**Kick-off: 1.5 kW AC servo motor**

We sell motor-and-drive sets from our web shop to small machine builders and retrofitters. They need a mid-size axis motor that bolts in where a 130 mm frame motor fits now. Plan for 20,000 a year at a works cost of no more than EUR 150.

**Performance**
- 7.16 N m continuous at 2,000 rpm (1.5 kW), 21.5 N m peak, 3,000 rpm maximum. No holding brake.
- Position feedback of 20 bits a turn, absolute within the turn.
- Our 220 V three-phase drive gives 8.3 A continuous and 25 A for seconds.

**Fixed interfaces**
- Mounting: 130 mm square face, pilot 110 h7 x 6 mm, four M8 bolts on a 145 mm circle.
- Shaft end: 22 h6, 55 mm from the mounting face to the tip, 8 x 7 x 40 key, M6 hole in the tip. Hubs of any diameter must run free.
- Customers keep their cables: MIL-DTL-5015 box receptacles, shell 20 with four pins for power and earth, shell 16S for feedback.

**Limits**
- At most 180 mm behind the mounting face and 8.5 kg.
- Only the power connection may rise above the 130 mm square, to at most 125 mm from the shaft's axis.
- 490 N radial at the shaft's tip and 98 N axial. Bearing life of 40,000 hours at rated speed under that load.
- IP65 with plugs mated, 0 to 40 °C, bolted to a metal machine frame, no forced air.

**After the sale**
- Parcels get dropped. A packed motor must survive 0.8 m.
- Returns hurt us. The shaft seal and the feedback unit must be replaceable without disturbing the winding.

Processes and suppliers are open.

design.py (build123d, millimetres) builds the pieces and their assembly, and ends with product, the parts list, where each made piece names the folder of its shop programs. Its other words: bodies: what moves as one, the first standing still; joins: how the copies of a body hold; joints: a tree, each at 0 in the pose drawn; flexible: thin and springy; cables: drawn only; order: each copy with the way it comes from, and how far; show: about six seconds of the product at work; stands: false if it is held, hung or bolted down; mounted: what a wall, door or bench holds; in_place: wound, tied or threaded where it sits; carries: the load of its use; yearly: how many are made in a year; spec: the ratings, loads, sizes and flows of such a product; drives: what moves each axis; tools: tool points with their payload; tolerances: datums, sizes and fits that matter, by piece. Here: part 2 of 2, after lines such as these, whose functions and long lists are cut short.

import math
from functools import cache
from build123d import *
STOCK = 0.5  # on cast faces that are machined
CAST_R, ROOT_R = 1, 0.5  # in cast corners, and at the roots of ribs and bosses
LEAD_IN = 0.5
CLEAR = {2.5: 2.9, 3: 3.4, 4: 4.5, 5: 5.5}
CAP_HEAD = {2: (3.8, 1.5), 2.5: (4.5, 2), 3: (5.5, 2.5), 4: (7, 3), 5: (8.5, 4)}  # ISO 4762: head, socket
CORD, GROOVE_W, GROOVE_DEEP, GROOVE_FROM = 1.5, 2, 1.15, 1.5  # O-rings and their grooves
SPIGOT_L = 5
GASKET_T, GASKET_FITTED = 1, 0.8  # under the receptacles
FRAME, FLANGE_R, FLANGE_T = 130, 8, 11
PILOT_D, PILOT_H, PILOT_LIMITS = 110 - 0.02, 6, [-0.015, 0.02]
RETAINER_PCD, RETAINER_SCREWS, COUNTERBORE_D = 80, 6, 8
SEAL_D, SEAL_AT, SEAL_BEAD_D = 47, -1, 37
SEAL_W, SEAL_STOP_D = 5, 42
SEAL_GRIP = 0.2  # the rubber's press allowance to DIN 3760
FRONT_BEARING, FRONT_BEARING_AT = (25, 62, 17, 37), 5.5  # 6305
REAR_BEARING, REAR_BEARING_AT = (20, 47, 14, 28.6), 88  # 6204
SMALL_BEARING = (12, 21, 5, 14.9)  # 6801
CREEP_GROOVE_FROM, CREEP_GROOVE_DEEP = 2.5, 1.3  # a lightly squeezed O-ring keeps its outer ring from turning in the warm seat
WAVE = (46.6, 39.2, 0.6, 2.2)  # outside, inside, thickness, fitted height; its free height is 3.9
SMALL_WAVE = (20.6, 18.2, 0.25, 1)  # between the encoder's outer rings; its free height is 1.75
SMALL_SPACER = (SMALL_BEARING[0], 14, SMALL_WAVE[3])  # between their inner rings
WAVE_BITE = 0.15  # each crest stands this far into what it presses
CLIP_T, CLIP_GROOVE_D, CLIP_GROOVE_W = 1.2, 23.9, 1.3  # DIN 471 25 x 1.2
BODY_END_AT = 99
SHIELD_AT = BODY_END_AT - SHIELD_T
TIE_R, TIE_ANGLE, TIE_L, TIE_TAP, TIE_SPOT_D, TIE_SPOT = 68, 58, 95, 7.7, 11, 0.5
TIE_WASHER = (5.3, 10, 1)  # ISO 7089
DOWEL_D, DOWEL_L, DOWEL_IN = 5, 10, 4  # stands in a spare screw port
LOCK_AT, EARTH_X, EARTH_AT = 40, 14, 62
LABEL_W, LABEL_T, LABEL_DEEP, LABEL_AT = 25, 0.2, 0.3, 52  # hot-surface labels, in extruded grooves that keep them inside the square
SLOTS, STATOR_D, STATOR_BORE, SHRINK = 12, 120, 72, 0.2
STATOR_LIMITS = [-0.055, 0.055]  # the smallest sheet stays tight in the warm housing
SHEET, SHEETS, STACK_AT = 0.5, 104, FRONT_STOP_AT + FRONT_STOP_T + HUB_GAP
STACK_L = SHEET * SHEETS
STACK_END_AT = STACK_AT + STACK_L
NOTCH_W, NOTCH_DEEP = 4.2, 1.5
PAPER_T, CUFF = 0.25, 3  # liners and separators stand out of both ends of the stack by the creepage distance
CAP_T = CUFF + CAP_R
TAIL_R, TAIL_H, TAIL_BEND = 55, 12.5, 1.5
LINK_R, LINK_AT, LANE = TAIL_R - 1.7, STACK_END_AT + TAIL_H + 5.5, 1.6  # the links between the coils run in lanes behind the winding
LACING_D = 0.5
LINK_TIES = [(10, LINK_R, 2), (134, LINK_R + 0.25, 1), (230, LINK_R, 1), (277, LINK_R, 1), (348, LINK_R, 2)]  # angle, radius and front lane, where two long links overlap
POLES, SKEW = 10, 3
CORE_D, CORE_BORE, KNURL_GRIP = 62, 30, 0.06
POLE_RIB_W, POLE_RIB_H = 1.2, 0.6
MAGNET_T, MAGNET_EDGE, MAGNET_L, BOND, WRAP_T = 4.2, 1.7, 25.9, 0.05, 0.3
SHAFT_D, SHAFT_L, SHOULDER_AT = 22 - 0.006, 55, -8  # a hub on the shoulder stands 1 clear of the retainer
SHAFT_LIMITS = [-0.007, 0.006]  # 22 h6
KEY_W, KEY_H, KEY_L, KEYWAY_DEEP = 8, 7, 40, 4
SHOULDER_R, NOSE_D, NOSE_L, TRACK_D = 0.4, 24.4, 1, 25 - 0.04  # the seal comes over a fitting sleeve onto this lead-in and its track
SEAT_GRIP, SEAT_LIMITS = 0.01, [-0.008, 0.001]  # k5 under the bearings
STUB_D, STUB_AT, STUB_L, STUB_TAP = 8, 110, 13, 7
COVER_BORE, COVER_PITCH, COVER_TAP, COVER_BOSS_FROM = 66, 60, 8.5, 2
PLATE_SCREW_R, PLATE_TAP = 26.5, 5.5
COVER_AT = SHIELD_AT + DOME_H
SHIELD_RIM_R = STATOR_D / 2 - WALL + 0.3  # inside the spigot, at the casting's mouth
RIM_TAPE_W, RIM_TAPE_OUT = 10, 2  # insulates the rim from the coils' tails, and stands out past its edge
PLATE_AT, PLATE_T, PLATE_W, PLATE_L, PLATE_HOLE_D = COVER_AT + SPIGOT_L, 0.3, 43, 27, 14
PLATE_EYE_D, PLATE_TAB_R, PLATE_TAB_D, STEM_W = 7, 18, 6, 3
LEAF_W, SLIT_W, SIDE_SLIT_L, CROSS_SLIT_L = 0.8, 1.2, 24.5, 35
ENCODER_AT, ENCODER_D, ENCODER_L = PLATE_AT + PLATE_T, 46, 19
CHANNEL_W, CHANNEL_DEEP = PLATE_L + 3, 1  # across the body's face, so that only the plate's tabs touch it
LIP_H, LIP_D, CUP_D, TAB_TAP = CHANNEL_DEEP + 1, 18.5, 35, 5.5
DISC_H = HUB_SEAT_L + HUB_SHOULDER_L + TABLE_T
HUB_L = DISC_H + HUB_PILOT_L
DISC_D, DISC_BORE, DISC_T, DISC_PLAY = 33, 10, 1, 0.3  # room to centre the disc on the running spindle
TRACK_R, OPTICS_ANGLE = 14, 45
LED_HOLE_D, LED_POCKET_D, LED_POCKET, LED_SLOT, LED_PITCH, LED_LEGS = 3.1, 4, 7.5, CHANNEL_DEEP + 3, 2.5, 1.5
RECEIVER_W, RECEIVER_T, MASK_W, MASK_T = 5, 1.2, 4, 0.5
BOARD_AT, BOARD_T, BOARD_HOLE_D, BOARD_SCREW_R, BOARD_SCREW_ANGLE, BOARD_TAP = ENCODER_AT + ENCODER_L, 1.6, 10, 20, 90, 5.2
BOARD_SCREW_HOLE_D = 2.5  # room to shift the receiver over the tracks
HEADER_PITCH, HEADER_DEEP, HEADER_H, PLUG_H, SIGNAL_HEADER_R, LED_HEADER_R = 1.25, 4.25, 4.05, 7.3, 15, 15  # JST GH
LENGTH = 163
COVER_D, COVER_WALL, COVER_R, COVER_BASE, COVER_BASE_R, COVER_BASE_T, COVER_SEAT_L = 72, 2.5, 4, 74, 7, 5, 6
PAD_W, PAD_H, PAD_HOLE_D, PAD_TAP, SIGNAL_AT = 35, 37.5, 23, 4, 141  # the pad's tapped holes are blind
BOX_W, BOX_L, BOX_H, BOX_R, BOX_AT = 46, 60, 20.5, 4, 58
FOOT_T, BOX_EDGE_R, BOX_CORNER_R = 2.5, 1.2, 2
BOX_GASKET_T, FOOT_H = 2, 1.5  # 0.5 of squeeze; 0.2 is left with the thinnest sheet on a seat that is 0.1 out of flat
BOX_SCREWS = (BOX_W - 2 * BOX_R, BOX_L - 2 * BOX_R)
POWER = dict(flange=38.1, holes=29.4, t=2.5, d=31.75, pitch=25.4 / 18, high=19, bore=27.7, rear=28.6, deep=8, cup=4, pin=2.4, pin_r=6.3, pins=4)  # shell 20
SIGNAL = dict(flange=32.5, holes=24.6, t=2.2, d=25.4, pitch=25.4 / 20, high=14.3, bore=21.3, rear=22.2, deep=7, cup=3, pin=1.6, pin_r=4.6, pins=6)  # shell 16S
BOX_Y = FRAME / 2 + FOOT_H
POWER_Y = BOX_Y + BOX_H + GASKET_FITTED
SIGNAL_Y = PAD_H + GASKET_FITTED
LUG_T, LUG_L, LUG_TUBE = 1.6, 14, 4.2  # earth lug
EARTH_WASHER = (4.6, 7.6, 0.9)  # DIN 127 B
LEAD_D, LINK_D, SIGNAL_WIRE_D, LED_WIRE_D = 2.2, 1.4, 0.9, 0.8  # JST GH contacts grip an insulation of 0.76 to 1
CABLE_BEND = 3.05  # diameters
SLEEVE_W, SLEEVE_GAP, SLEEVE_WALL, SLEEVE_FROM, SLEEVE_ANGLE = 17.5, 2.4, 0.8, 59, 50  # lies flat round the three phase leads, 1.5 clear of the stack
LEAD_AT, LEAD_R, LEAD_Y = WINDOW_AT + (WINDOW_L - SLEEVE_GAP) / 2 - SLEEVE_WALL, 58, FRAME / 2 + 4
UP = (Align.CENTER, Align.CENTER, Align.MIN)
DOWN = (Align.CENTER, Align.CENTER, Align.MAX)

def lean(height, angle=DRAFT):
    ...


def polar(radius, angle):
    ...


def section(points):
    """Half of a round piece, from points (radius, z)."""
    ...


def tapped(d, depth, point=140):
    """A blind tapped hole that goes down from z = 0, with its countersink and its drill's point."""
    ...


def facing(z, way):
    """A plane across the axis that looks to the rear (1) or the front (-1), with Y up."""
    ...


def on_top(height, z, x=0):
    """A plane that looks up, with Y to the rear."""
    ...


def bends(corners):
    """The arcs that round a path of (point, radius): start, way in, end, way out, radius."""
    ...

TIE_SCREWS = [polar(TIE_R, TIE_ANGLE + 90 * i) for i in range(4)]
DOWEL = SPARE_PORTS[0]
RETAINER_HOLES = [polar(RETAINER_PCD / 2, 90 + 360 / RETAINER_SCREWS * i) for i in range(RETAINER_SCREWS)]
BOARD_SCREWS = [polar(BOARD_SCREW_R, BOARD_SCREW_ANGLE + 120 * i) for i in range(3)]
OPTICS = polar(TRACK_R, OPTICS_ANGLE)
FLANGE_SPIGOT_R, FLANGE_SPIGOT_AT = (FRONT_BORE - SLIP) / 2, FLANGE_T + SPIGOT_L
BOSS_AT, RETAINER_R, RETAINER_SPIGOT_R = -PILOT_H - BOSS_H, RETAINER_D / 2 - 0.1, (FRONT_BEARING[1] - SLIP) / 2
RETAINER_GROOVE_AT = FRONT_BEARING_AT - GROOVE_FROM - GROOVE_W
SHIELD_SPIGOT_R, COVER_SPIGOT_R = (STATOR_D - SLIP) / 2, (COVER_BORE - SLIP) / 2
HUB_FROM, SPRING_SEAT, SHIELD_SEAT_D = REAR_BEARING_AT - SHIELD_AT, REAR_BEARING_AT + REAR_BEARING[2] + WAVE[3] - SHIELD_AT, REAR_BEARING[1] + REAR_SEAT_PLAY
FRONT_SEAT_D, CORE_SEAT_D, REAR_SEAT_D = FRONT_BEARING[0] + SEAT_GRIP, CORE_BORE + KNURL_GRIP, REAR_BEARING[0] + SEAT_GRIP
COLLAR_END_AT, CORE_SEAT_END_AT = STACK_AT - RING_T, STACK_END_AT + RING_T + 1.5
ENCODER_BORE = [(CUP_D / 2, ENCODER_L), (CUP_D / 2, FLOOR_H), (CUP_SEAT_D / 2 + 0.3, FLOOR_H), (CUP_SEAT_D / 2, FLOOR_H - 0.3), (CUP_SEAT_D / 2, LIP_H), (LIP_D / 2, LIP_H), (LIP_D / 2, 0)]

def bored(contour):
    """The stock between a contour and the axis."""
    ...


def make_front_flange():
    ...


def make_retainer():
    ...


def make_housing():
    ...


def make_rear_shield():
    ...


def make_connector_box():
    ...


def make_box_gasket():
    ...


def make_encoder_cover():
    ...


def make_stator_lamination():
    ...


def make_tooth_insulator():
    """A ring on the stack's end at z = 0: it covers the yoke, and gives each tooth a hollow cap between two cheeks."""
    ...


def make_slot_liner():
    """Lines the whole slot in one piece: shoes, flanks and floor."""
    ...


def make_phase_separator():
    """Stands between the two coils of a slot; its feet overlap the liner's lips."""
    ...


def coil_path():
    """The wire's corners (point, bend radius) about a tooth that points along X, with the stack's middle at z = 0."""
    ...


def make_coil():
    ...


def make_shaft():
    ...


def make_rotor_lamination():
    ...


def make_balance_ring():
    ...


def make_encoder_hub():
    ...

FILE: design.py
def make_encoder_body():
    with BuildPart() as body:
        Cylinder(ENCODER_D / 2, ENCODER_L, align=UP)
        chamfer(body.edges().filter_by(GeomType.CIRCLE), 0.3)
        revolve(bored(ENCODER_BORE), Axis.Z, mode=Mode.SUBTRACT)
        Box(2 * ENCODER_D, CHANNEL_W, CHANNEL_DEEP, align=UP, mode=Mode.SUBTRACT)
        with Locations(OPTICS):
            Hole(LED_HOLE_D / 2)
            Cylinder(LED_POCKET_D / 2, LED_POCKET, align=UP, mode=Mode.SUBTRACT)
        with PolarLocations(TRACK_R, 1, OPTICS_ANGLE):  # the way out for the LED's wires
            Box(ENCODER_D / 2, LED_POCKET_D, LED_SLOT, align=(Align.MIN, Align.CENTER, Align.MIN), mode=Mode.SUBTRACT)
        with Locations(facing(0, -1)), PolarLocations(PLATE_TAB_R, 2, 90):
            add(tapped(2.5, TAB_TAP), mode=Mode.SUBTRACT)
        with Locations(facing(ENCODER_L, 1)), Locations(*BOARD_SCREWS):
            add(tapped(2, BOARD_TAP), mode=Mode.SUBTRACT)
    return body.part


def make_spring_plate():
    """Stiff about the axis, soft along and across it. The eyes go to the shield and the tabs to the encoder, each on the middle of a slender leaf: one pair gives in X, the other in Y, with under 90 N/mm."""
    with BuildPart() as plate:
        with BuildSketch() as flat:
            Rectangle(PLATE_W, PLATE_L)
            Rectangle(2 * PLATE_SCREW_R, STEM_W)
            Rectangle(STEM_W, 2 * PLATE_TAB_R)
            with PolarLocations(PLATE_SCREW_R, 2):
                Circle(PLATE_EYE_D / 2)
            with PolarLocations(PLATE_TAB_R, 2, 90):
                Circle(PLATE_TAB_D / 2)
            fillet(flat.vertices().filter_by(lambda v: abs(v.Y) > 1 and abs(v.X) != PLATE_TAB_D / 2), ROOT_R)
            Circle(PLATE_HOLE_D / 2, mode=Mode.SUBTRACT)
            with PolarLocations((PLATE_W - SLIT_W) / 2 - LEAF_W, 2):
                SlotOverall(SIDE_SLIT_L, SLIT_W, rotation=90, mode=Mode.SUBTRACT)
            with PolarLocations((PLATE_L - SLIT_W) / 2 - LEAF_W, 2, 90):
                SlotOverall(CROSS_SLIT_L, SLIT_W, rotation=90, mode=Mode.SUBTRACT)
            with PolarLocations(PLATE_SCREW_R, 2):
                Circle(CLEAR[3] / 2, mode=Mode.SUBTRACT)
            with PolarLocations(PLATE_TAB_R, 2, 90):
                Circle(CLEAR[2.5] / 2, mode=Mode.SUBTRACT)
        extrude(amount=PLATE_T)
    return plate.part


def make_encoder_board():
    with BuildPart() as board:
        with BuildSketch():
            Circle(ENCODER_D / 2)
            Circle(BOARD_HOLE_D / 2, mode=Mode.SUBTRACT)
            with Locations(*BOARD_SCREWS):
                Circle(BOARD_SCREW_HOLE_D / 2, mode=Mode.SUBTRACT)
        extrude(amount=BOARD_T)
    return board.part


# Bought pieces


def make_cap_screw(d, length):
    head, socket = CAP_HEAD[d]
    with BuildPart() as screw:
        Cylinder(head / 2, d, align=UP)
        chamfer(screw.edges().sort_by(Axis.Z)[-1], d / 10)
        Cylinder(d / 2, length, align=DOWN)
        chamfer(screw.edges().sort_by(Axis.Z)[0], 0.12 * d)
        with BuildSketch(Plane.XY.offset(d)):
            RegularPolygon(socket / 2, 6, major_radius=False)
        extrude(amount=-0.55 * d, mode=Mode.SUBTRACT)
    return screw.part


def make_set_screw(d=4, length=6):
    with BuildPart() as screw:
        Cylinder(d / 2, length, align=DOWN)
        chamfer(screw.edges().sort_by(Axis.Z)[0], 0.12 * d)
        with BuildSketch():
            RegularPolygon(d / 4, 6, major_radius=False)
        extrude(amount=-0.6 * d, mode=Mode.SUBTRACT)
    return screw.part


def make_washer(bore, outside, thickness):
    with BuildPart() as washer:
        Cylinder(outside / 2, thickness, align=UP)
        Hole(bore / 2)
    return washer.part


def make_lock_washer():
    """Pressed flat, as under its screw."""
    with BuildPart() as washer:
        add(make_washer(*EARTH_WASHER))
        with Locations(Location((EARTH_WASHER[1] / 2, 0, EARTH_WASHER[2] / 2), (30, 0, 0))):
            Box(EARTH_WASHER[1] / 2, 0.3, 4 * EARTH_WASHER[2], mode=Mode.SUBTRACT)
    return washer.part


def make_dowel():
    with BuildPart() as dowel:
        Cylinder(DOWEL_D / 2, DOWEL_L, align=UP)
        chamfer(dowel.edges().filter_by(GeomType.CIRCLE), LEAD_IN)
    return dowel.part


def make_key():
    with BuildPart() as key:
        with BuildSketch():
            SlotOverall(2 * KEY_L, KEY_W, rotation=90)
            split(bisect_by=Plane.XZ, keep=Keep.BOTTOM)
        extrude(amount=KEY_H)
        chamfer(key.edges().filter_by(Plane.XY).filter_by(lambda e: e.center().Y > 1), 0.25)
    return key.part


def ball_track(bore, outside, land):
    """The radius of the balls' circle, and of one ball."""
    return (bore + outside) / 4, min(0.14 * (outside - bore), (bore + outside) / 4 - land / 2 + 1.5)


def make_inner_ring(bore, outside, width, land):
    track, ball = ball_track(bore, outside, land)
    with BuildPart() as ring:
        Cylinder(land / 2, width, align=UP)
        Hole(bore / 2)
        chamfer(ring.edges().filter_by(GeomType.CIRCLE).group_by(SortBy.RADIUS)[0], 0.3 if bore < 15 else 0.6)
        with Locations((0, 0, width / 2)):
            Torus(track, ball + 0.02, mode=Mode.SUBTRACT)
    return ring.part


def make_outer_ring(bore, outside, width, land):
    track, ball = ball_track(bore, outside, land)
    r, gap, race, edge = outside / 2, land / 2 + 0.1, (outside + bore - land) / 2, 0.3 if bore < 15 else 0.8
    with BuildPart() as ring:
        revolve(section([(gap, 0.3), (race, 0.3), (race, 0), (r - edge, 0), (r, edge), (r, width - edge), (r - edge, width), (race, width), (race, width - 0.3), (gap, width - 0.3)]), Axis.Z)
        with Locations((0, 0, width / 2)):
            Torus(track, ball)
    return ring.part


def make_seal_case():
    r, bead, hole = SEAL_D / 2 - 0.6, SEAL_BEAD_D / 2, FRONT_BEARING[0] / 2 + 0.8
    with BuildPart() as case:
        revolve(section([(hole, 0), (r, 0), (r, SEAL_W - 0.5), (r - 0.8, SEAL_W - 0.5), (r - 0.8, 1), (hole, 1)]), Axis.Z)
        revolve(section([(bead - 0.35, 0), (bead + 0.35, 0), (bead + 0.2, 0.4), (bead - 0.2, 0.4)]), Axis.Z, mode=Mode.SUBTRACT)
    return case.part


def make_seal_lip():
    r, shaft = SEAL_D / 2, TRACK_D / 2
    with BuildPart() as lip:
        revolve(section([(shaft, 0.2), (shaft + 0.82, 0), (shaft + 0.82, 1), (r - 1.4, 1), (r - 1.4, SEAL_W - 0.5), (r - 0.6, SEAL_W - 0.5), (r - 0.6, 0), (r + SEAL_GRIP / 2, 0.1), (r + SEAL_GRIP / 2, SEAL_W - 0.6), (r - 0.6, SEAL_W), (r - 2, SEAL_W), (r - 2, 1.6),
                         (shaft + 2, 1.6), (shaft + 1.7, 2.4), (shaft + 2.6, 2.9), (shaft + 2.6, 3.8), (shaft + 2.1, 4.5), (shaft + 1.1, 4.5), (shaft, 3.5), (shaft + 0.8, 1.6), (shaft, 0.6)]), Axis.Z)
    return lip.part


def make_o_ring(seat, deep=GROOVE_DEEP):
    """As it sits in the groove of a spigot of that diameter; a negative depth lies in a bore."""
    with BuildPart() as ring:
        Torus(seat / 2 - deep + math.copysign(CORD / 2, deep), CORD / 2)
    return ring.part


def make_wave_spring(outside, inside, thickness, height):
    wave = (height - thickness) / 2 + WAVE_BITE
    crest = lambda d: Edge.make_spline([(*polar(d / 2, a), wave + wave * math.cos(math.radians(3 * a))) for a in range(0, 360, 10)], periodic=True)
    with BuildPart() as spring:
        extrude(Face.make_surface_from_curves(crest(inside), crest(outside)), thickness, dir=(0, 0, 1))
    return spring.part


def make_circlip():
    inner, band, lug, lug_w, gap, hole = CLIP_GROOVE_D / 2, 3, 4.4, 4, 4.2, 2
    across = (gap + lug_w) / 2
    with BuildPart() as clip:
        with BuildSketch():
            with Locations((0, 0.2 * band)):
                Circle(inner + 0.8 * band)
            with Locations((-across, -0.6 * inner), (across, -0.6 * inner)):
                Rectangle(lug_w, inner + lug, align=(Align.CENTER, Align.MAX))
            Circle(inner + lug, mode=Mode.INTERSECT)
            Circle(inner, mode=Mode.SUBTRACT)
            Rectangle(gap, inner + 2 * lug, align=(Align.CENTER, Align.MAX), mode=Mode.SUBTRACT)
            with Locations((0, -math.sqrt((inner + lug - hole) ** 2 - across**2))), GridLocations(2 * across, 0, 2, 1):
                Circle(hole / 2, mode=Mode.SUBTRACT)
        extrude(amount=CLIP_T)
    return clip.part


def make_magnet():
    seat = CORE_D / 2 + BOND
    half = 180 / POLES - math.degrees((POLE_RIB_W / 2 + 0.1) / seat)
    with BuildPart() as magnet:
        with BuildSketch():
            with BuildLine():
                back = ThreePointArc(polar(seat, -half), (seat, 0), polar(seat, half))
                crown = ThreePointArc(polar(seat + MAGNET_EDGE, -half), (CORE_D / 2 + MAGNET_T, 0), polar(seat + MAGNET_EDGE, half))
                Line(back @ 0, crown @ 0)
                Line(back @ 1, crown @ 1)
            make_face()
        extrude(amount=MAGNET_L, dir=(0, 0, 1))
    return magnet.part


def make_rotor_wrap():
    with BuildPart() as wrap:
        Cylinder(CORE_D / 2 + MAGNET_T + WRAP_T, STACK_L, align=UP)
        Hole(CORE_D / 2 + MAGNET_T)
    return wrap.part


def make_receptacle_shell(s):
    r, top, depth = s["d"] / 2, s["t"] + s["high"], 0.55 * s["pitch"]
    crests = int((s["high"] - 4.5) / s["pitch"])
    thread = [(r - depth * (i % 2 == 0), top - 2.5 - s["pitch"] / 2 * i) for i in range(2 * crests + 1)]
    with BuildPart() as shell:
        with BuildSketch():
            RectangleRounded(s["flange"], s["flange"], 3)
            with GridLocations(s["holes"], s["holes"], 2, 2):
                Circle(1.5, mode=Mode.SUBTRACT)
        extrude(amount=s["t"])
        revolve(section([(0, top), (r - depth - 0.4, top), (r - depth, top - 0.4), *thread, (r - depth, 0), (s["rear"] / 2, 0), (s["rear"] / 2, -s["deep"]), (0, -s["deep"])]), Axis.Z)
        Hole(s["rear"] / 2 - 1.2)
        with Locations((0, 0, s["t"])):
            Cylinder(s["bore"] / 2, s["high"], align=UP, mode=Mode.SUBTRACT)
        with Locations((0, s["bore"] / 2, s["t"])):  # the polarising key
            Box(2, 2, s["high"] - 1, align=UP)
    return shell.part


def contact_places(s):
    return [polar(s["pin_r"], 360 / s["pins"] * i) for i in range(s["pins"])] + [(0, 0)] * (s["pins"] > 4)


def make_receptacle_insert(s):
    with BuildPart() as insert:
        with BuildSketch(Plane.XY.offset(-s["deep"])):
            Circle(s["rear"] / 2 - 1.2)
            with Locations(*contact_places(s)):
                Circle(s["pin"] / 2, mode=Mode.SUBTRACT)
        extrude(amount=s["deep"] + s["t"])
    return insert.part


def make_contact(s):
    r, tip, end = s["pin"] / 2, s["t"] + 0.7 * s["high"], -s["deep"] - s["cup"]
    with BuildPart() as contact:
        revolve(section([(0, tip), (r, tip, 0.8 * r), (r, -s["deep"]), (r + 0.4, -s["deep"]), (r + 0.4, end), (r, end), (r, end + 2), (0, end + 2)]), Axis.Z)
    return contact.part


def make_receptacle_gasket(s):
    with BuildPart() as gasket:
        with BuildSketch():
            RectangleRounded(s["flange"], s["flange"], 3)
            Circle(s["rear"] / 2 + 0.5, mode=Mode.SUBTRACT)
            with GridLocations(s["holes"], s["holes"], 2, 2):
                Circle(1.5, mode=Mode.SUBTRACT)
        extrude(amount=GASKET_T)
    return gasket.part


def make_earth_lug():
    palm, barrel = 8, 7
    with BuildPart() as lug:
        with BuildSketch():
            Circle(palm / 2)
            Rectangle(palm / 2 + 0.1, palm, align=(Align.MIN, Align.CENTER))
            Circle(4.3 / 2, mode=Mode.SUBTRACT)
        extrude(amount=LUG_T)
        with BuildSketch(Plane.YZ.offset(palm / 2)), Locations((0, LUG_T / 2)):
            RectangleRounded(palm, LUG_T, 0.3)
        with BuildSketch(Plane.YZ.offset(LUG_L - barrel)), Locations((0, LUG_TUBE / 2)):
            RectangleRounded(LUG_TUBE, LUG_TUBE, LUG_TUBE / 2 - 0.02)
        loft()
        with BuildSketch(Plane.YZ.offset(LUG_L - barrel)), Locations((0, LUG_TUBE / 2)):
            Circle(LUG_TUBE / 2)
            Circle(1.3, mode=Mode.SUBTRACT)
        extrude(amount=barrel)
    return lug.part


def make_lead_sleeve():
    """Keeps the phase leads off the edges of the stack and the window."""
    radius = CABLE_BEND * LEAD_D
    with BuildPart() as sleeve:
        with BuildLine(Plane.YZ) as way:
            Line((SLEEVE_FROM, LEAD_AT), (LEAD_Y - radius, LEAD_AT))
            CenterArc((LEAD_Y - radius, LEAD_AT - radius), radius, 90, -SLEEVE_ANGLE)
        with BuildSketch(on_top(SLEEVE_FROM, LEAD_AT)):
            SlotOverall(SLEEVE_W + 2 * SLEEVE_WALL, SLEEVE_GAP + 2 * SLEEVE_WALL)
            SlotOverall(SLEEVE_W, SLEEVE_GAP, mode=Mode.SUBTRACT)
        sweep(path=way.line)
    return sleeve.part


def make_rim_tape():
    """Lines the rear shield's drafted rim beside the coils' tails and joints; z = 0 is the spigot's end. Its lap is left out"""
    back = [(SHIELD_RIM_R - BOND - lean(z + STOCK), z) for z in (-RIM_TAPE_OUT, RIM_TAPE_W - RIM_TAPE_OUT)]
    with BuildPart() as tape:
        revolve(section([*back, *((r - PAPER_T, z) for r, z in reversed(back))]), Axis.Z)
    return tape.part


def make_link_tie():
    """Round two links that lie one behind the other along Z. Its knot is left out"""
    with BuildPart() as tie:
        with BuildSketch(Plane.XZ, mode=Mode.PRIVATE) as loop:
            SlotCenterToCenter(LANE, LINK_D + LACING_D, rotation=90)
        path = loop.sketch.wire()
        with BuildSketch(Plane(path @ 0, z_dir=path % 0)):
            Circle(LACING_D / 2)
        sweep(path=path)
    return tie.part


def make_code_disc():
    with BuildPart() as disc:
        Cylinder(DISC_D / 2, DISC_T, align=UP)
        Hole(DISC_BORE / 2)
        chamfer(disc.edges().filter_by(GeomType.CIRCLE).group_by(SortBy.RADIUS)[0], 0.2)
    return disc.part


def make_led():
    with BuildPart() as led:
        revolve(section([(0, 0), (1.9, 0), (1.9, 1), (1.5, 1), (1.5, 5.2, 1.4), (0, 5.2)]), Axis.Z)
        with GridLocations(0, LED_PITCH, 1, 2):
            Box(0.5, 0.5, LED_LEGS, align=DOWN)
    return led.part


def make_tile(width, thickness):
    with BuildPart() as tile:
        Box(width, width, thickness, align=UP)
    return tile.part


def plug_body(ways):
    return HEADER_PITCH * (ways - 1) + 2.5, 2.8, PLUG_H - 1


def make_header(ways):
    with BuildPart() as header:
        Box(HEADER_PITCH * (ways - 1) + 4.5, HEADER_DEEP, HEADER_H, align=UP)
        with Locations((0, 0, 1)):
            add(make_plug(ways), mode=Mode.SUBTRACT)
    return header.part


def make_plug(ways):
    width, deep, high = plug_body(ways)
    with BuildPart() as plug:
        Box(width, deep, high, align=UP)
        with Locations((0, deep / 2)):  # its key
            Box(2, 0.6, high, align=UP)
    return plug.part


MOTOR = Plane((0, 0, FRAME / 2), x_dir=(-1, 0, 0), z_dir=(0, 1, 0))


def at(station, angle=0):
    return MOTOR.location * Pos(0, 0, station) * Rot(0, 0, angle)


def put(plane, places=((0, 0),)):
    return [MOTOR.location * plane.location * Pos(*place) for place in places]


def square(width, length):
    return [(x * width / 2, y * length / 2) for x, y in ((1, 1), (-1, 1), (-1, -1), (1, -1))]


def tooth(number):
    """Tooth 0 stands at the top."""
    return 90 + 360 / SLOTS * number


def cable(d, finish, points):
    """From (point, direction) in the motor's frame."""
    numbers = lambda v: [round(n, 3) for n in v]
    place = lambda p: MOTOR.from_local_coords(Vector(p))
    return {"d": d, "finish": finish, "through": [["stator", numbers(place(p)), numbers((place(way) - MOTOR.origin).normalized())] for p, way in points]}


def routed(corners, d):
    """Straight runs, with bends of a little over three diameters."""
    arcs = bends([(Vector(c), CABLE_BEND * d) for c in corners])
    points = [(Vector(corners[0]), arcs[0][1]), *(p for a in arcs for p in (a[:2], a[2:4])), (Vector(corners[-1]), arcs[-1][3])]
    return [points[0], *(b for a, b in zip(points, points[1:]) if (b[0] - a[0]).length > 0.3)]


def around(radius, start, end, z):
    steps, way = max(round(abs(end - start) / 15), 1), math.copysign(90, end - start)
    return [((*polar(radius, a), z), (*polar(1, a + way), 0)) for a in (start + (end - start) * i / steps for i in range(steps + 1))]


TAIL_AT = STACK_END_AT + TAIL_H
LOOP_AT, LOOP_X, LOOP_TOP, LOOP_HIGH, LOOP_LOW = BOX_AT - 17.4, 18, FRAME / 2 + 17.5, FRAME / 2 + 9.5, FRAME / 2 + 1.3  # the leads' slack in the box


def phase_lead(pin, number, finish):
    """From a pin, round a loop that lets the receptacle come out above the box for soldering, through the window and round the end winding to the start of a coil."""
    x, z, side = -pin[0], BOX_AT + pin[1], math.copysign(1, number)
    if number == 0:  # lies on the housing, under the others
        turn = LOOP_AT + 8
        loop = [(-LOOP_X, LEAD_Y - 1.3, z - 1), (-LOOP_X, LOOP_LOW, turn), (-3.5, LOOP_LOW, turn), (-3.5, LOOP_LOW, z)]
    else:  # climbs over the earth screw
        loop = [(-side * 3.5, LEAD_Y, LOOP_AT), (-side * LOOP_X, LOOP_HIGH, LOOP_AT), (-side * LOOP_X, LOOP_HIGH, EARTH_AT + 2)]
    corners = [(x, POWER_Y - POWER["deep"] - POWER["cup"], z), (x, LEAD_Y, z), *loop, (x, LEAD_Y, LEAD_AT - 11), (x, LEAD_Y, LEAD_AT)]
    if number == 0:
        return cable(LEAD_D, finish, routed([*corners, (x, SLEEVE_FROM - 1, LEAD_AT), (x, TAIL_R + 0.5, STACK_END_AT + CAP_T)], LEAD_D))
    points = routed([*corners, (x, FRAME / 2 - 7.8, LEAD_AT), (*polar(LEAD_R, tooth(0) + 20 * side), LEAD_AT)], LEAD_D)[:-1]
    points += around(LEAD_R, tooth(0) + 25 * side, tooth(number) - 15 * side, LEAD_AT) if abs(number) > 1 else []
    return cable(LEAD_D, finish, [*points, ((*polar(TAIL_R + 1, tooth(number)), STACK_END_AT + CAP_T + 0.5), (*polar(1, tooth(number) + 95 * side), 0.1))])


def earth_lead():
    """From its pin, round a loop that stands in the front of the box, to the lug."""
    z, front, turn, y = BOX_AT - POWER["pin_r"], BOX_AT - 25, BOX_AT - 20.5, FRAME / 2 + LUG_TUBE / 2
    loop = [(4, LEAD_Y, front), (4, LOOP_TOP, front), (-10, LOOP_TOP, front + 1), (-10, LOOP_LOW, turn - 1)]
    return cable(LEAD_D, "green plastic", routed([(0, POWER_Y - POWER["deep"] - POWER["cup"], z), (0, LEAD_Y, z), *loop, (EARTH_X, y, turn), (EARTH_X, y, EARTH_AT - LUG_L)], LEAD_D))


def bridge(a, b):
    """Joins the ends of two neighbouring coils."""
    tips = [Vector(0, 0, STACK_AT + STACK_L / 2) + coil_path()[-1][0].rotate(Axis.Z, tooth(n)) for n in (a, b)]
    return cable(LINK_D, "yellow plastic", routed([tips[0], *(tip + Vector(0, 0, 4.7) for tip in tips), tips[1]], LINK_D))


def link(a, b, lane, drop=0):
    """Joins the starts of two coils, on a level of its own behind the winding and inside the other links' ends. Halfway it may drop a lane, to lie on the link that it is tied to."""
    side, z, inward = math.copysign(6 + 2 * lane, b - a), LINK_AT + LANE * lane, math.copysign(8, b - a)
    tail = lambda n: (*polar(TAIL_R, tooth(n)), TAIL_AT)
    ends = around(TAIL_R, tooth(a) + side, tooth(b) - side, z)
    run = [ends[0], *around(LINK_R, tooth(a) + side + inward, tooth(b) - side - inward, z), ends[-1]]
    run = [(Vector(point) - Vector(0, 0, LANE * drop * (i >= len(run) / 2)), way) for i, (point, way) in enumerate(run)]
    return cable(LINK_D, "yellow plastic", [(tail(a), (0, 0, 1)), *run, (tail(b), (0, 0, -1))])


PLUG_END_AT = BOARD_AT + BOARD_T + PLUG_H


def signal_wire(way, pin, finish):
    """Folded once in the cover, so that the cover comes off far enough to pull the plug."""
    x, (px, pz), far, near = HEADER_PITCH * (way - 2), contact_places(SIGNAL)[pin], LENGTH - 6, PLUG_END_AT - 1
    y, z = SIGNAL_Y - SIGNAL["deep"] - SIGNAL["cup"], SIGNAL_AT + pz
    low = y - 4 - (pz < 1) * 1.5 - (pz < -1) * 1.5
    fold = [(x, -SIGNAL_HEADER_R, far), (x, -5, far), (x, -5, near), (x, 5, near), (x, 5, far)]
    return cable(SIGNAL_WIRE_D, finish, routed([(x, -SIGNAL_HEADER_R, PLUG_END_AT), *fold, (-px, low, far), (-px, low, z), (-px, y, z)], SIGNAL_WIRE_D))


def led_wire(side, finish):
    leg, low, high, out = ENCODER_AT + LED_POCKET - 1 - LED_LEGS, ENCODER_AT + CHANNEL_DEEP + 1, PLUG_END_AT + 2.5, ENCODER_D / 2 + 1.2
    y, plug = side * LED_PITCH / 2, side * HEADER_PITCH / 2
    corners = [(TRACK_R, y, leg), (TRACK_R, y, low), (out, y, low), (out, plug, high), (LED_HEADER_R, plug, high), (LED_HEADER_R, plug, PLUG_END_AT)]
    return cable(LED_WIRE_D, finish, routed([Vector(c).rotate(Axis.Z, OPTICS_ANGLE) for c in corners], LED_WIRE_D))


if __name__ == "__main__":
    stator_lamination, rotor_lamination, insulator, coil, magnet = make_stator_lamination(), make_rotor_lamination(), make_tooth_insulator(), make_coil(), make_magnet()
    balance_ring, dowel, power_contact, signal_contact = make_balance_ring(), make_dowel(), make_contact(POWER), make_contact(SIGNAL)
    small_inner, small_outer = make_inner_ring(*SMALL_BEARING), make_outer_ring(*SMALL_BEARING)
    retainer_screw, tie_screw, box_screw, receptacle_screw = make_cap_screw(4, 10), make_cap_screw(5, TIE_L), make_cap_screw(3, 8), make_cap_screw(2.5, 8)
    cover_screw, plate_screw, tab_screw, board_screw = make_cap_screw(4, 12), make_cap_screw(3, 5), make_cap_screw(2.5, 5), make_cap_screw(2, 6)
    signal_screw, tie_washer, liner, separator = make_cap_screw(2.5, 6), make_washer(*TIE_WASHER), make_slot_liner(), make_phase_separator()
    link_tie, warning_label = make_link_tie(), make_tile(LABEL_W, LABEL_T)
    small_bearings = [at(ENCODER_AT + LIP_H + (SMALL_BEARING[2] + SMALL_SPACER[2]) * i) for i in range(2)]
    slots = [at(STACK_AT - CUFF, tooth(i + 0.5)) for i in range(SLOTS)]
    squeeze = (GASKET_T + GASKET_FITTED) / 2
    power, signal = put(on_top(POWER_Y, BOX_AT))[0], put(on_top(SIGNAL_Y, SIGNAL_AT))[0]
    earth = put(on_top(FRAME / 2, EARTH_AT, EARTH_X))[0]
    signal_header = at(BOARD_AT + BOARD_T) * Pos(0, -SIGNAL_HEADER_R)
    led_header = at(BOARD_AT + BOARD_T, OPTICS_ANGLE + 90) * Pos(0, -LED_HEADER_R)
    assembly = Compound(children=[
        at(0) * make_front_flange(),  # Front flange-1
        at(0) * make_retainer(),  # Retainer-1
        *[place * retainer_screw for place in put(facing(4 - PILOT_H, -1), RETAINER_HOLES)],  # Retainer screw
        at(SEAL_AT) * make_seal_case(),  # Shaft seal case-1
        at(SEAL_AT) * make_seal_lip(),  # Shaft seal lip-1
        at(RETAINER_GROOVE_AT + GROOVE_W / 2) * make_o_ring(2 * RETAINER_SPIGOT_R),  # Retainer O-ring-1
        at(FRONT_BEARING_AT) * make_outer_ring(*FRONT_BEARING),  # Front bearing outer ring-1
        at(FRONT_BEARING_AT) * make_inner_ring(*FRONT_BEARING),  # Front bearing inner ring-1
        at(FRONT_BEARING_AT - CLIP_T) * make_circlip(),  # Circlip-1
        at(FLANGE_T + GROOVE_FROM + GROOVE_W / 2) * make_o_ring(2 * FLANGE_SPIGOT_R),  # Front O-ring-1
        at(FLANGE_T) * make_housing(),  # Housing-1
        *[at(LABEL_AT, angle) * Pos(FRAME / 2 - LABEL_DEEP, 0) * Rot(0, 90, 0) * warning_label for angle in (0, 180)],  # Warning label
        *[at(station) * Pos(*DOWEL) * dowel for station in (FLANGE_T - DOWEL_IN, SHIELD_AT + DOWEL_IN - DOWEL_L)],  # Dowel
        *[at(STACK_AT + SHEET * i) * stator_lamination for i in range(SHEETS)],  # Stator lamination

        put(on_top(STATOR_D / 2 - NOTCH_DEEP + 6, LOCK_AT))[0] * make_set_screw(),  # Stator set screw-1
        *[at(station) * Rot(flip, 0, 0) * insulator for station, flip in ((STACK_AT, 180), (STACK_END_AT, 0))],  # Tooth insulator
        *[place * liner for place in slots],  # Slot liner
        *[place * separator for place in slots],  # Phase separator
        *[at(STACK_AT + STACK_L / 2, tooth(i)) * coil for i in range(SLOTS)],  # Coil
        *[at(LINK_AT + LANE * (lane + 0.5), angle) * Pos(radius, 0) * link_tie for angle, radius, lane in LINK_TIES],  # Link tie
        at(0) * make_shaft(),  # Shaft-1
        put(on_top(SHAFT_D / 2 - KEYWAY_DEEP, -SHAFT_L))[0] * make_key(),  # Key-1
        *[at(station) * balance_ring for station in (COLLAR_END_AT, STACK_END_AT)],  # Balance ring
        *[at(STACK_AT + SHEET * i, SKEW * (2 * i // SHEETS)) * rotor_lamination for i in range(SHEETS)],  # Rotor lamination
        *[at(STACK_AT + row * (STACK_L - MAGNET_L), SKEW * row + 360 / POLES * i) * magnet for row in (0, 1) for i in range(POLES)],  # Magnet
        at(STACK_AT) * make_rotor_wrap(),  # Rotor wrap-1
        at(REAR_BEARING_AT) * make_outer_ring(*REAR_BEARING),  # Rear bearing outer ring-1
        at(REAR_BEARING_AT) * make_inner_ring(*REAR_BEARING),  # Rear bearing inner ring-1
        at(REAR_BEARING_AT + REAR_BEARING[2] - WAVE_BITE) * make_wave_spring(*WAVE),  # Wave spring-1
        at(REAR_BEARING_AT + CREEP_GROOVE_FROM + GROOVE_W / 2) * make_o_ring(SHIELD_SEAT_D, -CREEP_GROOVE_DEEP),  # Bearing O-ring-1
        at(SHIELD_AT) * make_rear_shield(),  # Rear shield-1
        at(SHIELD_AT - SPIGOT_L) * make_rim_tape(),  # Rim tape-1
        at(SHIELD_AT - GROOVE_FROM - GROOVE_W / 2) * make_o_ring(2 * SHIELD_SPIGOT_R),  # Rear O-ring-1
        *[place * tie_washer for place in put(facing(BODY_END_AT - TIE_SPOT, 1), TIE_SCREWS)],  # Tie washer
        *[place * tie_screw for place in put(facing(BODY_END_AT - TIE_SPOT + TIE_WASHER[2], 1), TIE_SCREWS)],  # Tie screw
        earth * Rot(0, 0, -90) * make_earth_lug(),  # Earth lug-1
        earth * Pos(0, 0, LUG_T) * make_lock_washer(),  # Earth washer-1
        earth * Pos(0, 0, LUG_T + EARTH_WASHER[2]) * make_cap_screw(4, 8),  # Earth screw-1
        at(0) * make_lead_sleeve(),  # Lead sleeve-1
        put(on_top(BOX_Y - (BOX_GASKET_T + FOOT_H) / 2, BOX_AT))[0] * make_box_gasket(),  # Box gasket-1
        put(on_top(BOX_Y, BOX_AT))[0] * make_connector_box(),  # Connector box-1
        *[place * box_screw for place in put(on_top(BOX_Y + FOOT_T, BOX_AT), square(*BOX_SCREWS))],  # Box screw
        power * Pos(0, 0, -squeeze) * make_receptacle_gasket(POWER),  # Power gasket-1
        power * make_receptacle_shell(POWER),  # Power receptacle shell-1
        power * make_receptacle_insert(POWER),  # Power receptacle insert-1
        *[power * Pos(*place) * power_contact for place in contact_places(POWER)],  # Power contact
        *[power * Pos(*place, POWER["t"]) * receptacle_screw for place in square(POWER["holes"], POWER["holes"])],  # Receptacle screw
        at(STUB_AT) * make_encoder_hub(),  # Encoder hub-1
        at(STUB_AT + HUB_L) * cover_screw,  # Hub screw-1
        at(STUB_AT + DISC_H) * make_code_disc(),  # Code disc-1
        *[place * small_outer for place in small_bearings],  # Encoder bearing outer ring
        *[place * small_inner for place in small_bearings],  # Encoder bearing inner ring
        small_bearings[0] * Pos(0, 0, SMALL_BEARING[2] - WAVE_BITE) * make_wave_spring(*SMALL_WAVE),  # Encoder wave spring-1
        small_bearings[0] * Pos(0, 0, SMALL_BEARING[2]) * make_washer(*SMALL_SPACER),  # Encoder spacer-1
        at(ENCODER_AT) * make_encoder_body(),  # Encoder body-1
        at(ENCODER_AT + LED_POCKET - 1, OPTICS_ANGLE) * Pos(TRACK_R, 0) * make_led(),  # Encoder LED-1
        at(PLATE_AT) * make_spring_plate(),  # Spring plate-1
        *[place * tab_screw for place in put(facing(PLATE_AT, -1), [(0, PLATE_TAB_R), (0, -PLATE_TAB_R)])],  # Tab screw
        *[place * plate_screw for place in put(facing(ENCODER_AT, 1), [(PLATE_SCREW_R, 0), (-PLATE_SCREW_R, 0)])],  # Plate screw
        at(BOARD_AT) * make_encoder_board(),  # Encoder board-1
        at(BOARD_AT - RECEIVER_T, OPTICS_ANGLE) * Pos(TRACK_R, 0) * make_tile(RECEIVER_W, RECEIVER_T),  # Optical receiver-1
        at(BOARD_AT - RECEIVER_T - MASK_T, OPTICS_ANGLE) * Pos(TRACK_R, 0) * make_tile(MASK_W, MASK_T),  # Fixed mask-1
        *[place * board_screw for place in put(facing(BOARD_AT + BOARD_T, 1), BOARD_SCREWS)],  # Board screw
        signal_header * make_header(5),  # Signal header-1
        signal_header * Pos(0, 0, 1) * make_plug(5),  # Signal plug-1
        led_header * make_header(2),  # LED header-1
        led_header * Pos(0, 0, 1) * make_plug(2),  # LED plug-1
        at(COVER_AT + GROOVE_FROM + GROOVE_W / 2) * make_o_ring(2 * COVER_SPIGOT_R),  # Cover O-ring-1
        at(COVER_AT) * make_encoder_cover(),  # Encoder cover-1
        *[place * cover_screw for place in put(facing(COVER_AT + COVER_BASE_T, 1), square(COVER_PITCH, COVER_PITCH))],  # Cover screw
        signal * Pos(0, 0, -squeeze) * make_receptacle_gasket(SIGNAL),  # Signal gasket-1
        signal * make_receptacle_shell(SIGNAL),  # Signal receptacle shell-1
        signal * make_receptacle_insert(SIGNAL),  # Signal receptacle insert-1
        *[signal * Pos(*place) * signal_contact for place in contact_places(SIGNAL)],  # Signal contact
        *[signal * Pos(*place, SIGNAL["t"]) * signal_screw for place in square(SIGNAL["holes"], SIGNAL["holes"])],  # Signal screw
    ])


def copies(piece, last, first=1):
    return [f"{piece}-{i}" for i in range(first, last + 1)]


def made(folder, material, finish):
    return {"folder": folder, "material": material, "finish": finish}


def bought(name, material, finish, grams):
    return {"bought": name, "material": material, "finish": finish, "grams": grams}


def step(names, way, travel):
    return {"put": names if isinstance(names, list) else [names], "from": way, "travel": travel}


FRONT, REAR, ABOVE, BELOW = [0, -1, 0], [0, 1, 0], [0, 0, 1], [0, 0, -1]
LEFT, RIGHT = [-1, 0, 0], [1, 0, 0]
STATOR_SHEETS, ROTOR_SHEETS = copies("Stator lamination", SHEETS), copies("Rotor lamination", SHEETS)
POWER_UNIT = ["Power receptacle shell-1", "Power receptacle insert-1", *copies("Power contact", 4)]
SIGNAL_UNIT = ["Signal receptacle shell-1", "Signal receptacle insert-1", *copies("Signal contact", 7)]
POWER_NAME = "MS3102A20-4P box receptacle, 4 pins size 12, 500 V, 23 A continuous"
SIGNAL_NAME = "MS3102A16S-1P box receptacle, 7 pins size 16, 500 V, 13 A"
SEAL_NAME = "rotary shaft seal 25 x 47 x 5, steel case, nbr, with dust lip"
FRONT_BEARING_NAME = "deep groove ball bearing 6305-2RS C3, 25 x 62 x 17, high-temperature grease"
REAR_BEARING_NAME = "deep groove ball bearing 6204-2RS C3, 20 x 47 x 14, high-temperature grease"
RECEIVER_NAME = "iC-PN3324 phased-array nonius photo sensor with its reticle, 1024 periods, oQFN32 5 x 5, 5 V, 125 C"
PAPER_NAME = "DMD slot insulating paper 0.25, IEC 60626, class F 155 C, 8 kV, on a reel 58 wide"
POWER_PINS = contact_places(POWER)

product = {
    "name": "AC servo motor, 130 mm flange, 1.5 kW",
    "yearly": 20000,
    "pieces": {
        "Front flange": made("front_flange", "aluminium A380", "aluminium"),  # its edges are painted black
        "Retainer": made("retainer", "aluminium 6061-T6", "aluminium"),
        "Housing": made("housing", "aluminium 6063-T6", "black paint"),
        "Rear shield": made("rear_shield", "aluminium A380", "black paint"),
        "Connector box": made("connector_box", "aluminium A380", "black paint"),
        "Box gasket": made("box_gasket", "rubber NBR", "black rubber"),
        "Encoder cover": made("encoder_cover", "aluminium A380", "black paint"),
        "Stator lamination": made("stator_lamination", "electrical steel M400-50A", "steel"),
        "Tooth insulator": made("tooth_insulator", "PBT-GF30 V0", "#e8dfc0 plastic"),
        "Shaft": made("shaft", "steel C45", "bright steel"),
        "Rotor lamination": made("rotor_lamination", "electrical steel M400-50A", "steel"),
        "Balance ring": made("balance_ring", "brass C260", "brass"),
        "Encoder hub": made("encoder_hub", "stainless steel 303", "stainless steel"),
        "Encoder body": made("encoder_body", "aluminium 6061-T6", "aluminium"),
        "Spring plate": made("spring_plate", "stainless spring steel 301", "stainless steel"),
        "Encoder board": made("encoder_board", "FR4", "green"),
        "Coil": {**bought("enamelled copper winding wire 1.18 mm, IEC 60317-13, class 200, 5.0 m", "copper", "copper", 49), "flexible": True},  # flexible until it is impregnated
        "Slot liner": bought(f"{PAPER_NAME}, 51 long", "insulating paper", "white plastic", 0.85),  # the inserter creases and cuts both as it pushes them in
        "Phase separator": bought(f"{PAPER_NAME}, 37 long", "insulating paper", "white plastic", 0.6),
        "Rim tape": bought("self-adhesive DMD insulating tape 10 x 0.25, IEC 60626, class F 155 C, 8 kV, 370 long", "insulating paper", "white plastic", 1),
        "Link tie": {**bought("braided polyester lacing cord 0.5 mm, class F 155 C, 40 long", "polyester", "white plastic", 0.01), "flexible": True},
        "Magnet": bought("sintered arc magnet N48SH, crowned, 19 x 4.2 x 26", "neodymium", "nickel", 12.5),
        "Rotor wrap": bought("aramid roving with epoxy resin", "aramid fibre", "#c9b45a plastic", 5),
        "Key": bought("parallel key DIN6885 C 8 x 7 x 40, steel C45", "steel", "bright steel", 17),
        "Front bearing outer ring": bought(FRONT_BEARING_NAME, "bearing steel", "bright steel", 160),
        "Front bearing inner ring": bought(FRONT_BEARING_NAME, "bearing steel", "bright steel", 70),
        "Rear bearing outer ring": bought(REAR_BEARING_NAME, "bearing steel", "bright steel", 75),
        "Rear bearing inner ring": bought(REAR_BEARING_NAME, "bearing steel", "bright steel", 32),
        "Encoder bearing outer ring": {"bought": "BEARING 6801"},
        "Encoder bearing inner ring": {"bought": "BEARING 6801"},
        "Circlip": {**bought("shaft circlip DIN 471 25 x 1.2, groove 23.9 x 1.3", "spring steel", "blackened spring steel", 1.8), "flexible": True},
        "Wave spring": {**bought("wave spring washer for bearing 6204, 46.6 x 39.2 x 0.6, free height 3.9, 90 N at 2.2", "spring steel", "bright steel", 2.3), "flexible": True},
        "Encoder wave spring": {**bought("wave spring washer for bearing 6801, 20.6 x 18.2 x 0.25, free height 1.75, 15 N at 1", "spring steel", "bright steel", 0.15), "flexible": True},
        "Encoder spacer": bought("ground shim ring for bearing inner rings, 12 x 14 x 1", "steel", "bright steel", 0.3),
        "Shaft seal case": bought(SEAL_NAME, "steel", "chrome", 11),
        "Shaft seal lip": bought(SEAL_NAME, "rubber NBR", "black rubber", 3),
        "Bearing O-ring": bought("O-ring 47 x 1.5, NBR 70", "rubber NBR", "black rubber", 0.3),
        "Retainer O-ring": bought("O-ring 59 x 1.5, NBR 70", "rubber NBR", "black rubber", 0.4),
        "Front O-ring": bought("O-ring 115 x 1.5, NBR 70", "rubber NBR", "black rubber", 0.8),
        "Rear O-ring": bought("O-ring 117 x 1.5, NBR 70", "rubber NBR", "black rubber", 0.8),
        "Cover O-ring": bought("O-ring 63 x 1.5, NBR 70", "rubber NBR", "black rubber", 0.4),
        "Power receptacle shell": bought(POWER_NAME, "aluminium", "#323c4a paint", 24),
        "Power receptacle insert": bought(POWER_NAME, "phenolic", "black plastic", 8),
        "Power contact": bought(POWER_NAME, "brass", "silver", 1.2),
        "Power gasket": bought("flange gasket for MS3102 shell 20, 1 mm", "rubber CR", "black rubber", 1.2),
        "Signal receptacle shell": bought(SIGNAL_NAME, "aluminium", "#323c4a paint", 12),
        "Signal receptacle insert": bought(SIGNAL_NAME, "phenolic", "black plastic", 3.5),
        "Signal contact": bought(SIGNAL_NAME, "brass", "gold", 0.4),
        "Signal gasket": bought("flange gasket for MS3102 shell 16S, 1 mm", "rubber CR", "black rubber", 1),
        "Earth lug": bought("bare ring terminal 2.5 mm2, M4", "copper, tinned", "tin", 1.2),
        "Earth washer": bought("spring lock washer M4, DIN 127 B, 4.1 x 7.6 x 0.9", "zinc steel", "zinc steel", 0.19),
        "Lead sleeve": bought("silicone sleeving 12 x 0.8, 7 kV, class H, 10 long", "silicone", "white rubber", 0.4),
        "Warning label": bought("self-adhesive hot surface label ISO 7010 W017, 25 x 25 x 0.2, 150 C", "polyester", "yellow plastic", 0.2),
        "Code disc": bought("chrome-on-glass code disc 33 x 10 x 1, nonius tracks, 1024 periods", "glass", "clear", 2),
        "Fixed mask": bought(RECEIVER_NAME, "glass", "clear", 0.02),
        "Optical receiver": bought(RECEIVER_NAME, "epoxy", "black plastic", 0.07),
        "Encoder LED": bought("infrared LED 3 mm with collimating lens, 850 nm, 1.5 V 20 mA, 125 C", "epoxy", "clear", 0.1),
        "Signal header": bought("JST GH header BM05B-GHS-TBT, 50 V 1 A", "PA9T", "#e8dfc0 plastic", 0.2),
        "Signal plug": bought("JST GH plug GHR-05V-S with crimp contacts, 50 V 1 A", "PBT", "white plastic", 0.1),
        "LED header": bought("JST GH header BM02B-GHS-TBT, 50 V 1 A", "PA9T", "#e8dfc0 plastic", 0.1),
        "LED plug": bought("JST GH plug GHR-02V-S with crimp contacts, 50 V 1 A", "PBT", "white plastic", 0.1),
        "Dowel": {"bought": "ISO2338 5x10"},
        "Stator set screw": {"bought": "ISO4026 M4x6"},
        "Retainer screw": {"bought": "ISO4762 M4x10", "finish": "zinc steel"},
        "Tie screw": {"bought": "ISO4762 M5x95", "finish": "zinc steel"},
        "Tie washer": {"bought": "ISO7089 M5", "finish": "zinc steel"},
        "Box screw": {"bought": "ISO4762 M3x8", "finish": "zinc steel"},
        "Receptacle screw": {"bought": "ISO4762 M2.5x8", "finish": "zinc steel"},
        "Signal screw": {"bought": "ISO4762 M2.5x6", "finish": "zinc steel"},
        "Earth screw": {"bought": "ISO4762 M4x8", "finish": "zinc steel"},
        "Cover screw": {"bought": "ISO4762 M4x12", "finish": "zinc steel"},
        "Hub screw": {"bought": "ISO4762 M4x12", "finish": "zinc steel"},
        "Plate screw": {"bought": "ISO4762 M3x5", "finish": "zinc steel"},
        "Tab screw": {"bought": "ISO4762 M2.5x5", "finish": "zinc steel"},
        "Board screw": {"bought": "ISO4762 M2x6", "finish": "zinc steel"},
    },
    "bodies": {
        "stator": ["Front flange-1"],
        "rotor": ["Shaft-1", "Key-1", "Circlip-1", *ROTOR_SHEETS, *copies("Magnet", 2 * POLES), "Rotor wrap-1", *copies("Balance ring", 2), "Front bearing inner ring-1", "Rear bearing inner ring-1",
                  "Encoder hub-1", "Hub screw-1", "Code disc-1", *copies("Encoder bearing inner ring", 2), "Encoder spacer-1"],
    },
    "joins": [
        *[[a, b, "glue"] for sheets in (STATOR_SHEETS, ROTOR_SHEETS) for a, b in zip(sheets, sheets[1:])],  # the sheets' bonding varnish
        *[[sheet, "Housing-1", "press"] for sheet in STATOR_SHEETS],  # shrunk in, with the housing at 200 C
        *[[name, "Shaft-1", "press"] for name in (*ROTOR_SHEETS, *copies("Balance ring", 2), "Front bearing inner ring-1", "Rear bearing inner ring-1")],
        ["Key-1", "Shaft-1", "press"],  # gripped on its two flanks, not all round
        ["Balance ring-1", ROTOR_SHEETS[0], "glue"], ["Balance ring-2", ROTOR_SHEETS[-1], "glue"],  # the magnets' adhesive
        ["Tooth insulator-1", STATOR_SHEETS[0], "glue"], ["Tooth insulator-2", STATOR_SHEETS[-1], "glue"],  # the impregnating resin
        *[[name, STATOR_SHEETS[SHEETS // 2], "glue"] for name in copies("Slot liner", SLOTS)],  # the same resin, along all the sheets
        *[[a, b, "glue"] for a, b in zip(copies("Phase separator", SLOTS), copies("Slot liner", SLOTS))],
        *[[a, b, "glue"] for a in copies("Coil", SLOTS) for b in copies("Tooth insulator", 2)],  # wound on, then set in the same resin
        *[[f"Magnet-{i + 1}", ROTOR_SHEETS[SHEETS // 4 + SHEETS // 2 * (i // POLES)], "glue"] for i in range(2 * POLES)],  # each is bonded to all the sheets under it
        *[["Rotor wrap-1", name, "glue"] for name in copies("Magnet", 2 * POLES)],
        ["Shaft seal lip-1", "Retainer-1", "press"], ["Dowel-1", "Front flange-1", "press"], ["Dowel-2", "Rear shield-1", "press"],
        *[[name, "Encoder hub-1", "glue"] for name in copies("Encoder bearing inner ring", 2)],
        *[[name, "Encoder body-1", "glue"] for name in copies("Encoder bearing outer ring", 2)],
        ["Hub screw-1", "Shaft-1", "glue"],  # thread locker; the other screws have it too, all but the earth screw
        ["Lead sleeve-1", "Housing-1", "glue"],  # a bead of silicone, which also holds the leads
        *[[name, "Housing-1", "glue"] for name in copies("Warning label", 2)],  # their adhesive backs, on the paint
        ["Rim tape-1", "Rear shield-1", "glue"],  # its thermosetting adhesive, on the bare casting
        ["Box gasket-1", "Connector box-1", "glue"],  # its sheet has an adhesive back
        ["Code disc-1", "Encoder hub-1", "glue"],
        ["Encoder LED-1", "Encoder body-1", "glue"],  # the same adhesive beds its wires in their slot
        *[[name, "Encoder board-1", "solder"] for name in ("Optical receiver-1", "Signal header-1", "LED header-1")],
        ["Signal plug-1", "Signal header-1", "press"], ["LED plug-1", "LED header-1", "press"],  # they latch, and come out by hand
    ],
    "tolerances": {
        "Front flange": {"features": [{"at": [PILOT_D / 2, 0, -PILOT_H / 2], "size": PILOT_LIMITS}]},
        "Rear shield": {"features": [{"at": [SHIELD_RIM_R - lean(SPIGOT_L + STOCK), 0, 0], "size": "JS13"}]},  # the rim stays as cast under its tape
        "Stator lamination": {"features": [{"at": [0, -(STATOR_D + SHRINK) / 2, SHEET / 2], "size": STATOR_LIMITS}]},
        "Shaft": {"features": [{"at": [0, -SHAFT_D / 2, -SHAFT_L / 2], "size": SHAFT_LIMITS},
                               {"at": [FRONT_SEAT_D / 2, 0, FRONT_BEARING_AT + FRONT_BEARING[2] / 2], "size": SEAT_LIMITS},
                               {"at": [REAR_SEAT_D / 2, 0, REAR_BEARING_AT + REAR_BEARING[2] / 2], "size": SEAT_LIMITS}]},
    },
    "joints": [{"name": "shaft", "type": "hinge", "on": "stator", "moves": "rotor", "at": [0, 0, FRAME / 2], "axis": FRONT}],
    "drives": [{"joint": "shaft", "by": ["Coil-1", "Magnet-1"], "rated": 7.16, "peak": 21.5, "speed": 3000 * 6, "brake": False}],
    "tools": [{"on": "Shaft-1", "at": [0, -SHAFT_L, FRAME / 2], "payload_kg": 50}],
    # Power: three phases of 220 V from the servo drive, 8.3 A rated and 25 A for seconds, on three pins of the power receptacle and 1.5 mm2 leads.
    #   U: coils 1, 2, 8, 7; V: coils 4, 3, 9, 10; W: coils 12, 11, 5, 6; the last three meet in the star point. 128 turns a phase give 0.63 ohm between pins.
    #   With the magnets at 80 C, 8.3 A give 8.0 N m and 25 A give 22.9 N m; at 3,000 rpm, 7.5 N m take 183 V and 21.5 N m take 217 V between phases.
    # Earth: the fourth pin, by a 1.5 mm2 lead to the lug on the housing, which is bare of paint under the box. It is the longest lead in the box, and the last to come taut.
    # Encoder: 5 V, 0.1 A from the drive, with ground, an RS-485 pair and the screen, from the signal receptacle to the board's five-way header.
    #   Receiver, interpolator and memory run on 5 V; the regulator gives 3.3 V to the controller, its oscillator and the transceiver. All are grades for 110 C or more.
    #   The interpolator holds all three sine and cosine pairs at one instant, and keeps their amplitude by the LED's current: about 20 mA, by the two-way header.
    #   The red wire joins that header's way 1 to the LED's anode, and the black one way 2, which is ground, to its cathode.
    #   Phasing, on the finished motor: direct current from U to V and W pulls the rotor onto a pole, and the angle read there is stored as the commutation offset.
    #   The drive reads it at each start. It is stored anew whenever the hub has been off the stub.
    # The motor has no brake and no fan. Fuses, overload protection and the stop circuit are in the drive, which takes the phases off.
    "cables": [
        phase_lead(POWER_PINS[1], 0, "red plastic"), phase_lead(POWER_PINS[0], 3, "white plastic"), phase_lead(POWER_PINS[2], -1, "black plastic"), earth_lead(),
        *[bridge(n, n + 1) for n in range(0, SLOTS, 2)],
        link(1, 7, 1), link(2, -4, 2), link(10, 4, 3, drop=1), link(5, 6, 0), link(6, 9, 0),
        *[signal_wire(way, pin, f"{colour} plastic") for way, (pin, colour) in enumerate(((0, "red"), (1, "black"), (6, "blue"), (2, "white"), (3, "green")))],
        led_wire(-1, "red plastic"), led_wire(1, "black plastic"),
    ],
    "order": [
        {"group": "stator", "steps": [  # the sheets are stacked, baked and handled as one, here and in the rotor
            {"put": STATOR_SHEETS[:1]}, *[step(sheet, REAR, 10) for sheet in STATOR_SHEETS[1:]],
            step("Tooth insulator-1", FRONT, 20), step("Tooth insulator-2", REAR, 20), step(copies("Slot liner", SLOTS), REAR, 75),
            {"put": copies("Coil", SLOTS), "in_place": "wound"}, step(copies("Phase separator", SLOTS), REAR, 75),
            # The three long links are tied into one ring, and the impregnating resin sets the ties.
            {"put": copies("Link tie", len(LINK_TIES)), "in_place": "tied"}]},
        # The leads go out through the window, and their sleeve over them, while both ends of the housing are open.
        {"group": "frame", "steps": [{"put": ["Housing-1"]}, step("@stator", REAR, 90), step("Stator set screw-1", ABOVE, 15), step("Lead sleeve-1", ABOVE, 15)]},
        {"group": "rotor", "steps": [  # the press's nest holds each half stack by its ribs, and sets the 3 degrees between them and their angle to the keyway
            {"put": ["Shaft-1"]}, step("Balance ring-1", REAR, 100), *[step(sheet, REAR, 100) for sheet in ROTOR_SHEETS], step("Balance ring-2", REAR, 50),
            step(copies("Magnet", POLES), FRONT, 90), step(copies("Magnet", 2 * POLES, POLES + 1), REAR, 70), {"put": ["Rotor wrap-1"], "in_place": "wound"},
            step(["Rear bearing inner ring-1", "Rear bearing outer ring-1"], REAR, 40)]},
        # All O-rings go in greased.
        {"group": "retainer", "steps": [{"put": ["Retainer-1"]}, step(["Shaft seal case-1", "Shaft seal lip-1"], FRONT, 20), step("Retainer O-ring-1", REAR, 10)]},
        {"group": "shield", "steps": [{"put": ["Rear shield-1"]}, step("Dowel-2", FRONT, 15), step("Wave spring-1", FRONT, 25), step("Bearing O-ring-1", FRONT, 10), step("Rear O-ring-1", FRONT, 10), step("Cover O-ring-1", REAR, 10),
                                      step("Rim tape-1", FRONT, 15)]},
        {"group": "box", "steps": [{"put": ["Connector box-1"]}, step("Box gasket-1", BELOW, 10)]},
        {"group": "board", "steps": [{"put": ["Encoder board-1"]}, step(["Optical receiver-1", "Fixed mask-1"], FRONT, 10), step(["Signal header-1", "LED header-1"], REAR, 10)]},
        {"group": "encoder", "steps": [
            # The bearings' adhesive cures while the wave spring presses the outer rings apart, so the spindle keeps 15 N of preload and has no play.
            {"put": ["Encoder body-1"]}, step(["Encoder bearing inner ring-1", "Encoder bearing outer ring-1"], REAR, 25), step(["Encoder wave spring-1", "Encoder spacer-1"], REAR, 25),
            step(["Encoder bearing inner ring-2", "Encoder bearing outer ring-2"], REAR, 25), step("Encoder hub-1", REAR, 25),
            # The spindle turns under a camera, the disc is pushed until its tracks run true within 0.002 (30 seconds of arc), and UV light sets its adhesive.
            step("Code disc-1", REAR, 10), step("Encoder LED-1", FRONT, 15), step("Spring plate-1", FRONT, 10), step(copies("Tab screw", 2), FRONT, 15),
            # The board is powered and shifted until the three tracks are in phase, then screwed tight. A turn against a master encoder gives the table that corrects the rest.
            step("@board", REAR, 10), step(copies("Board screw", 3), REAR, 15), step("LED plug-1", REAR, 10)]},
        {"group": "cover", "steps": [{"put": ["Encoder cover-1"]}, step("Signal gasket-1", ABOVE, 10), step(SIGNAL_UNIT, ABOVE, 20), step(copies("Signal screw", 4), ABOVE, 25)]},
        {"put": ["Front flange-1"]}, step("Dowel-1", REAR, 25), step("Front O-ring-1", REAR, 20), step(["Front bearing inner ring-1", "Front bearing outer ring-1"], FRONT, 40),
        step("@rotor", REAR, 90), step("Circlip-1", FRONT, 70), step("@retainer", FRONT, 70), step(copies("Retainer screw", RETAINER_SCREWS), FRONT, 70),
        # Against the magnets' pull, the shaft stands between centres in its two end holes, and the frame comes down on the guided slide of the same fixture.
        step("@frame", REAR, 120), step("@shield", REAR, 40), step(copies("Tie washer", 4), REAR, 25), step(copies("Tie screw", 4), REAR, 120),
        step("Earth lug-1", ABOVE, 10), step("Earth washer-1", ABOVE, 10), step("Earth screw-1", ABOVE, 15), step("@box", ABOVE, 20), step(copies("Box screw", 4), ABOVE, 50),
        # The four leads stand 50 out of the box's hole. They are soldered and sleeved there in the open, and the receptacle follows them down.
        step("Power gasket-1", ABOVE, 10), step(POWER_UNIT, ABOVE, 50), step(copies("Receptacle screw", 4), ABOVE, 30),
        step("@encoder", REAR, 20), step("Hub screw-1", REAR, 30), step(copies("Plate screw", 2), REAR, 35), step("Signal plug-1", REAR, 10),
        step("@cover", REAR, 40), step(copies("Cover screw", 4), REAR, 65),
        step("Warning label-1", LEFT, 10), step("Warning label-2", RIGHT, 10), step("Key-1", ABOVE, 15),
    ],
    "show": [{"move": {"shaft": 90}, "seconds": 0.8}, {"move": {"shaft": -180}, "seconds": 1.2}, {"move": {"shaft": 900}, "seconds": 2.5, "steady": True}, {"move": {"shaft": 720}, "seconds": 1.5}],
    "carries": [{"on": ["Shaft-1"], "newtons": 490}],
    "stands": False,
    "mounted": ["Front flange-1"],
    "spec": {"size": [FRAME, SHAFT_L + LENGTH, 175], "grams": 7500, "volts": 220, "watts": 1500, "ip": 65, "mates": [["Front flange-1", "PCD 145"]],
             "loads": [{"on": "Shaft-1", "newtons": 98, "way": REAR, "at": [0, -SHAFT_L, FRAME / 2]}, {"joint": "shaft", "newton_metres": 21.5}]},
}
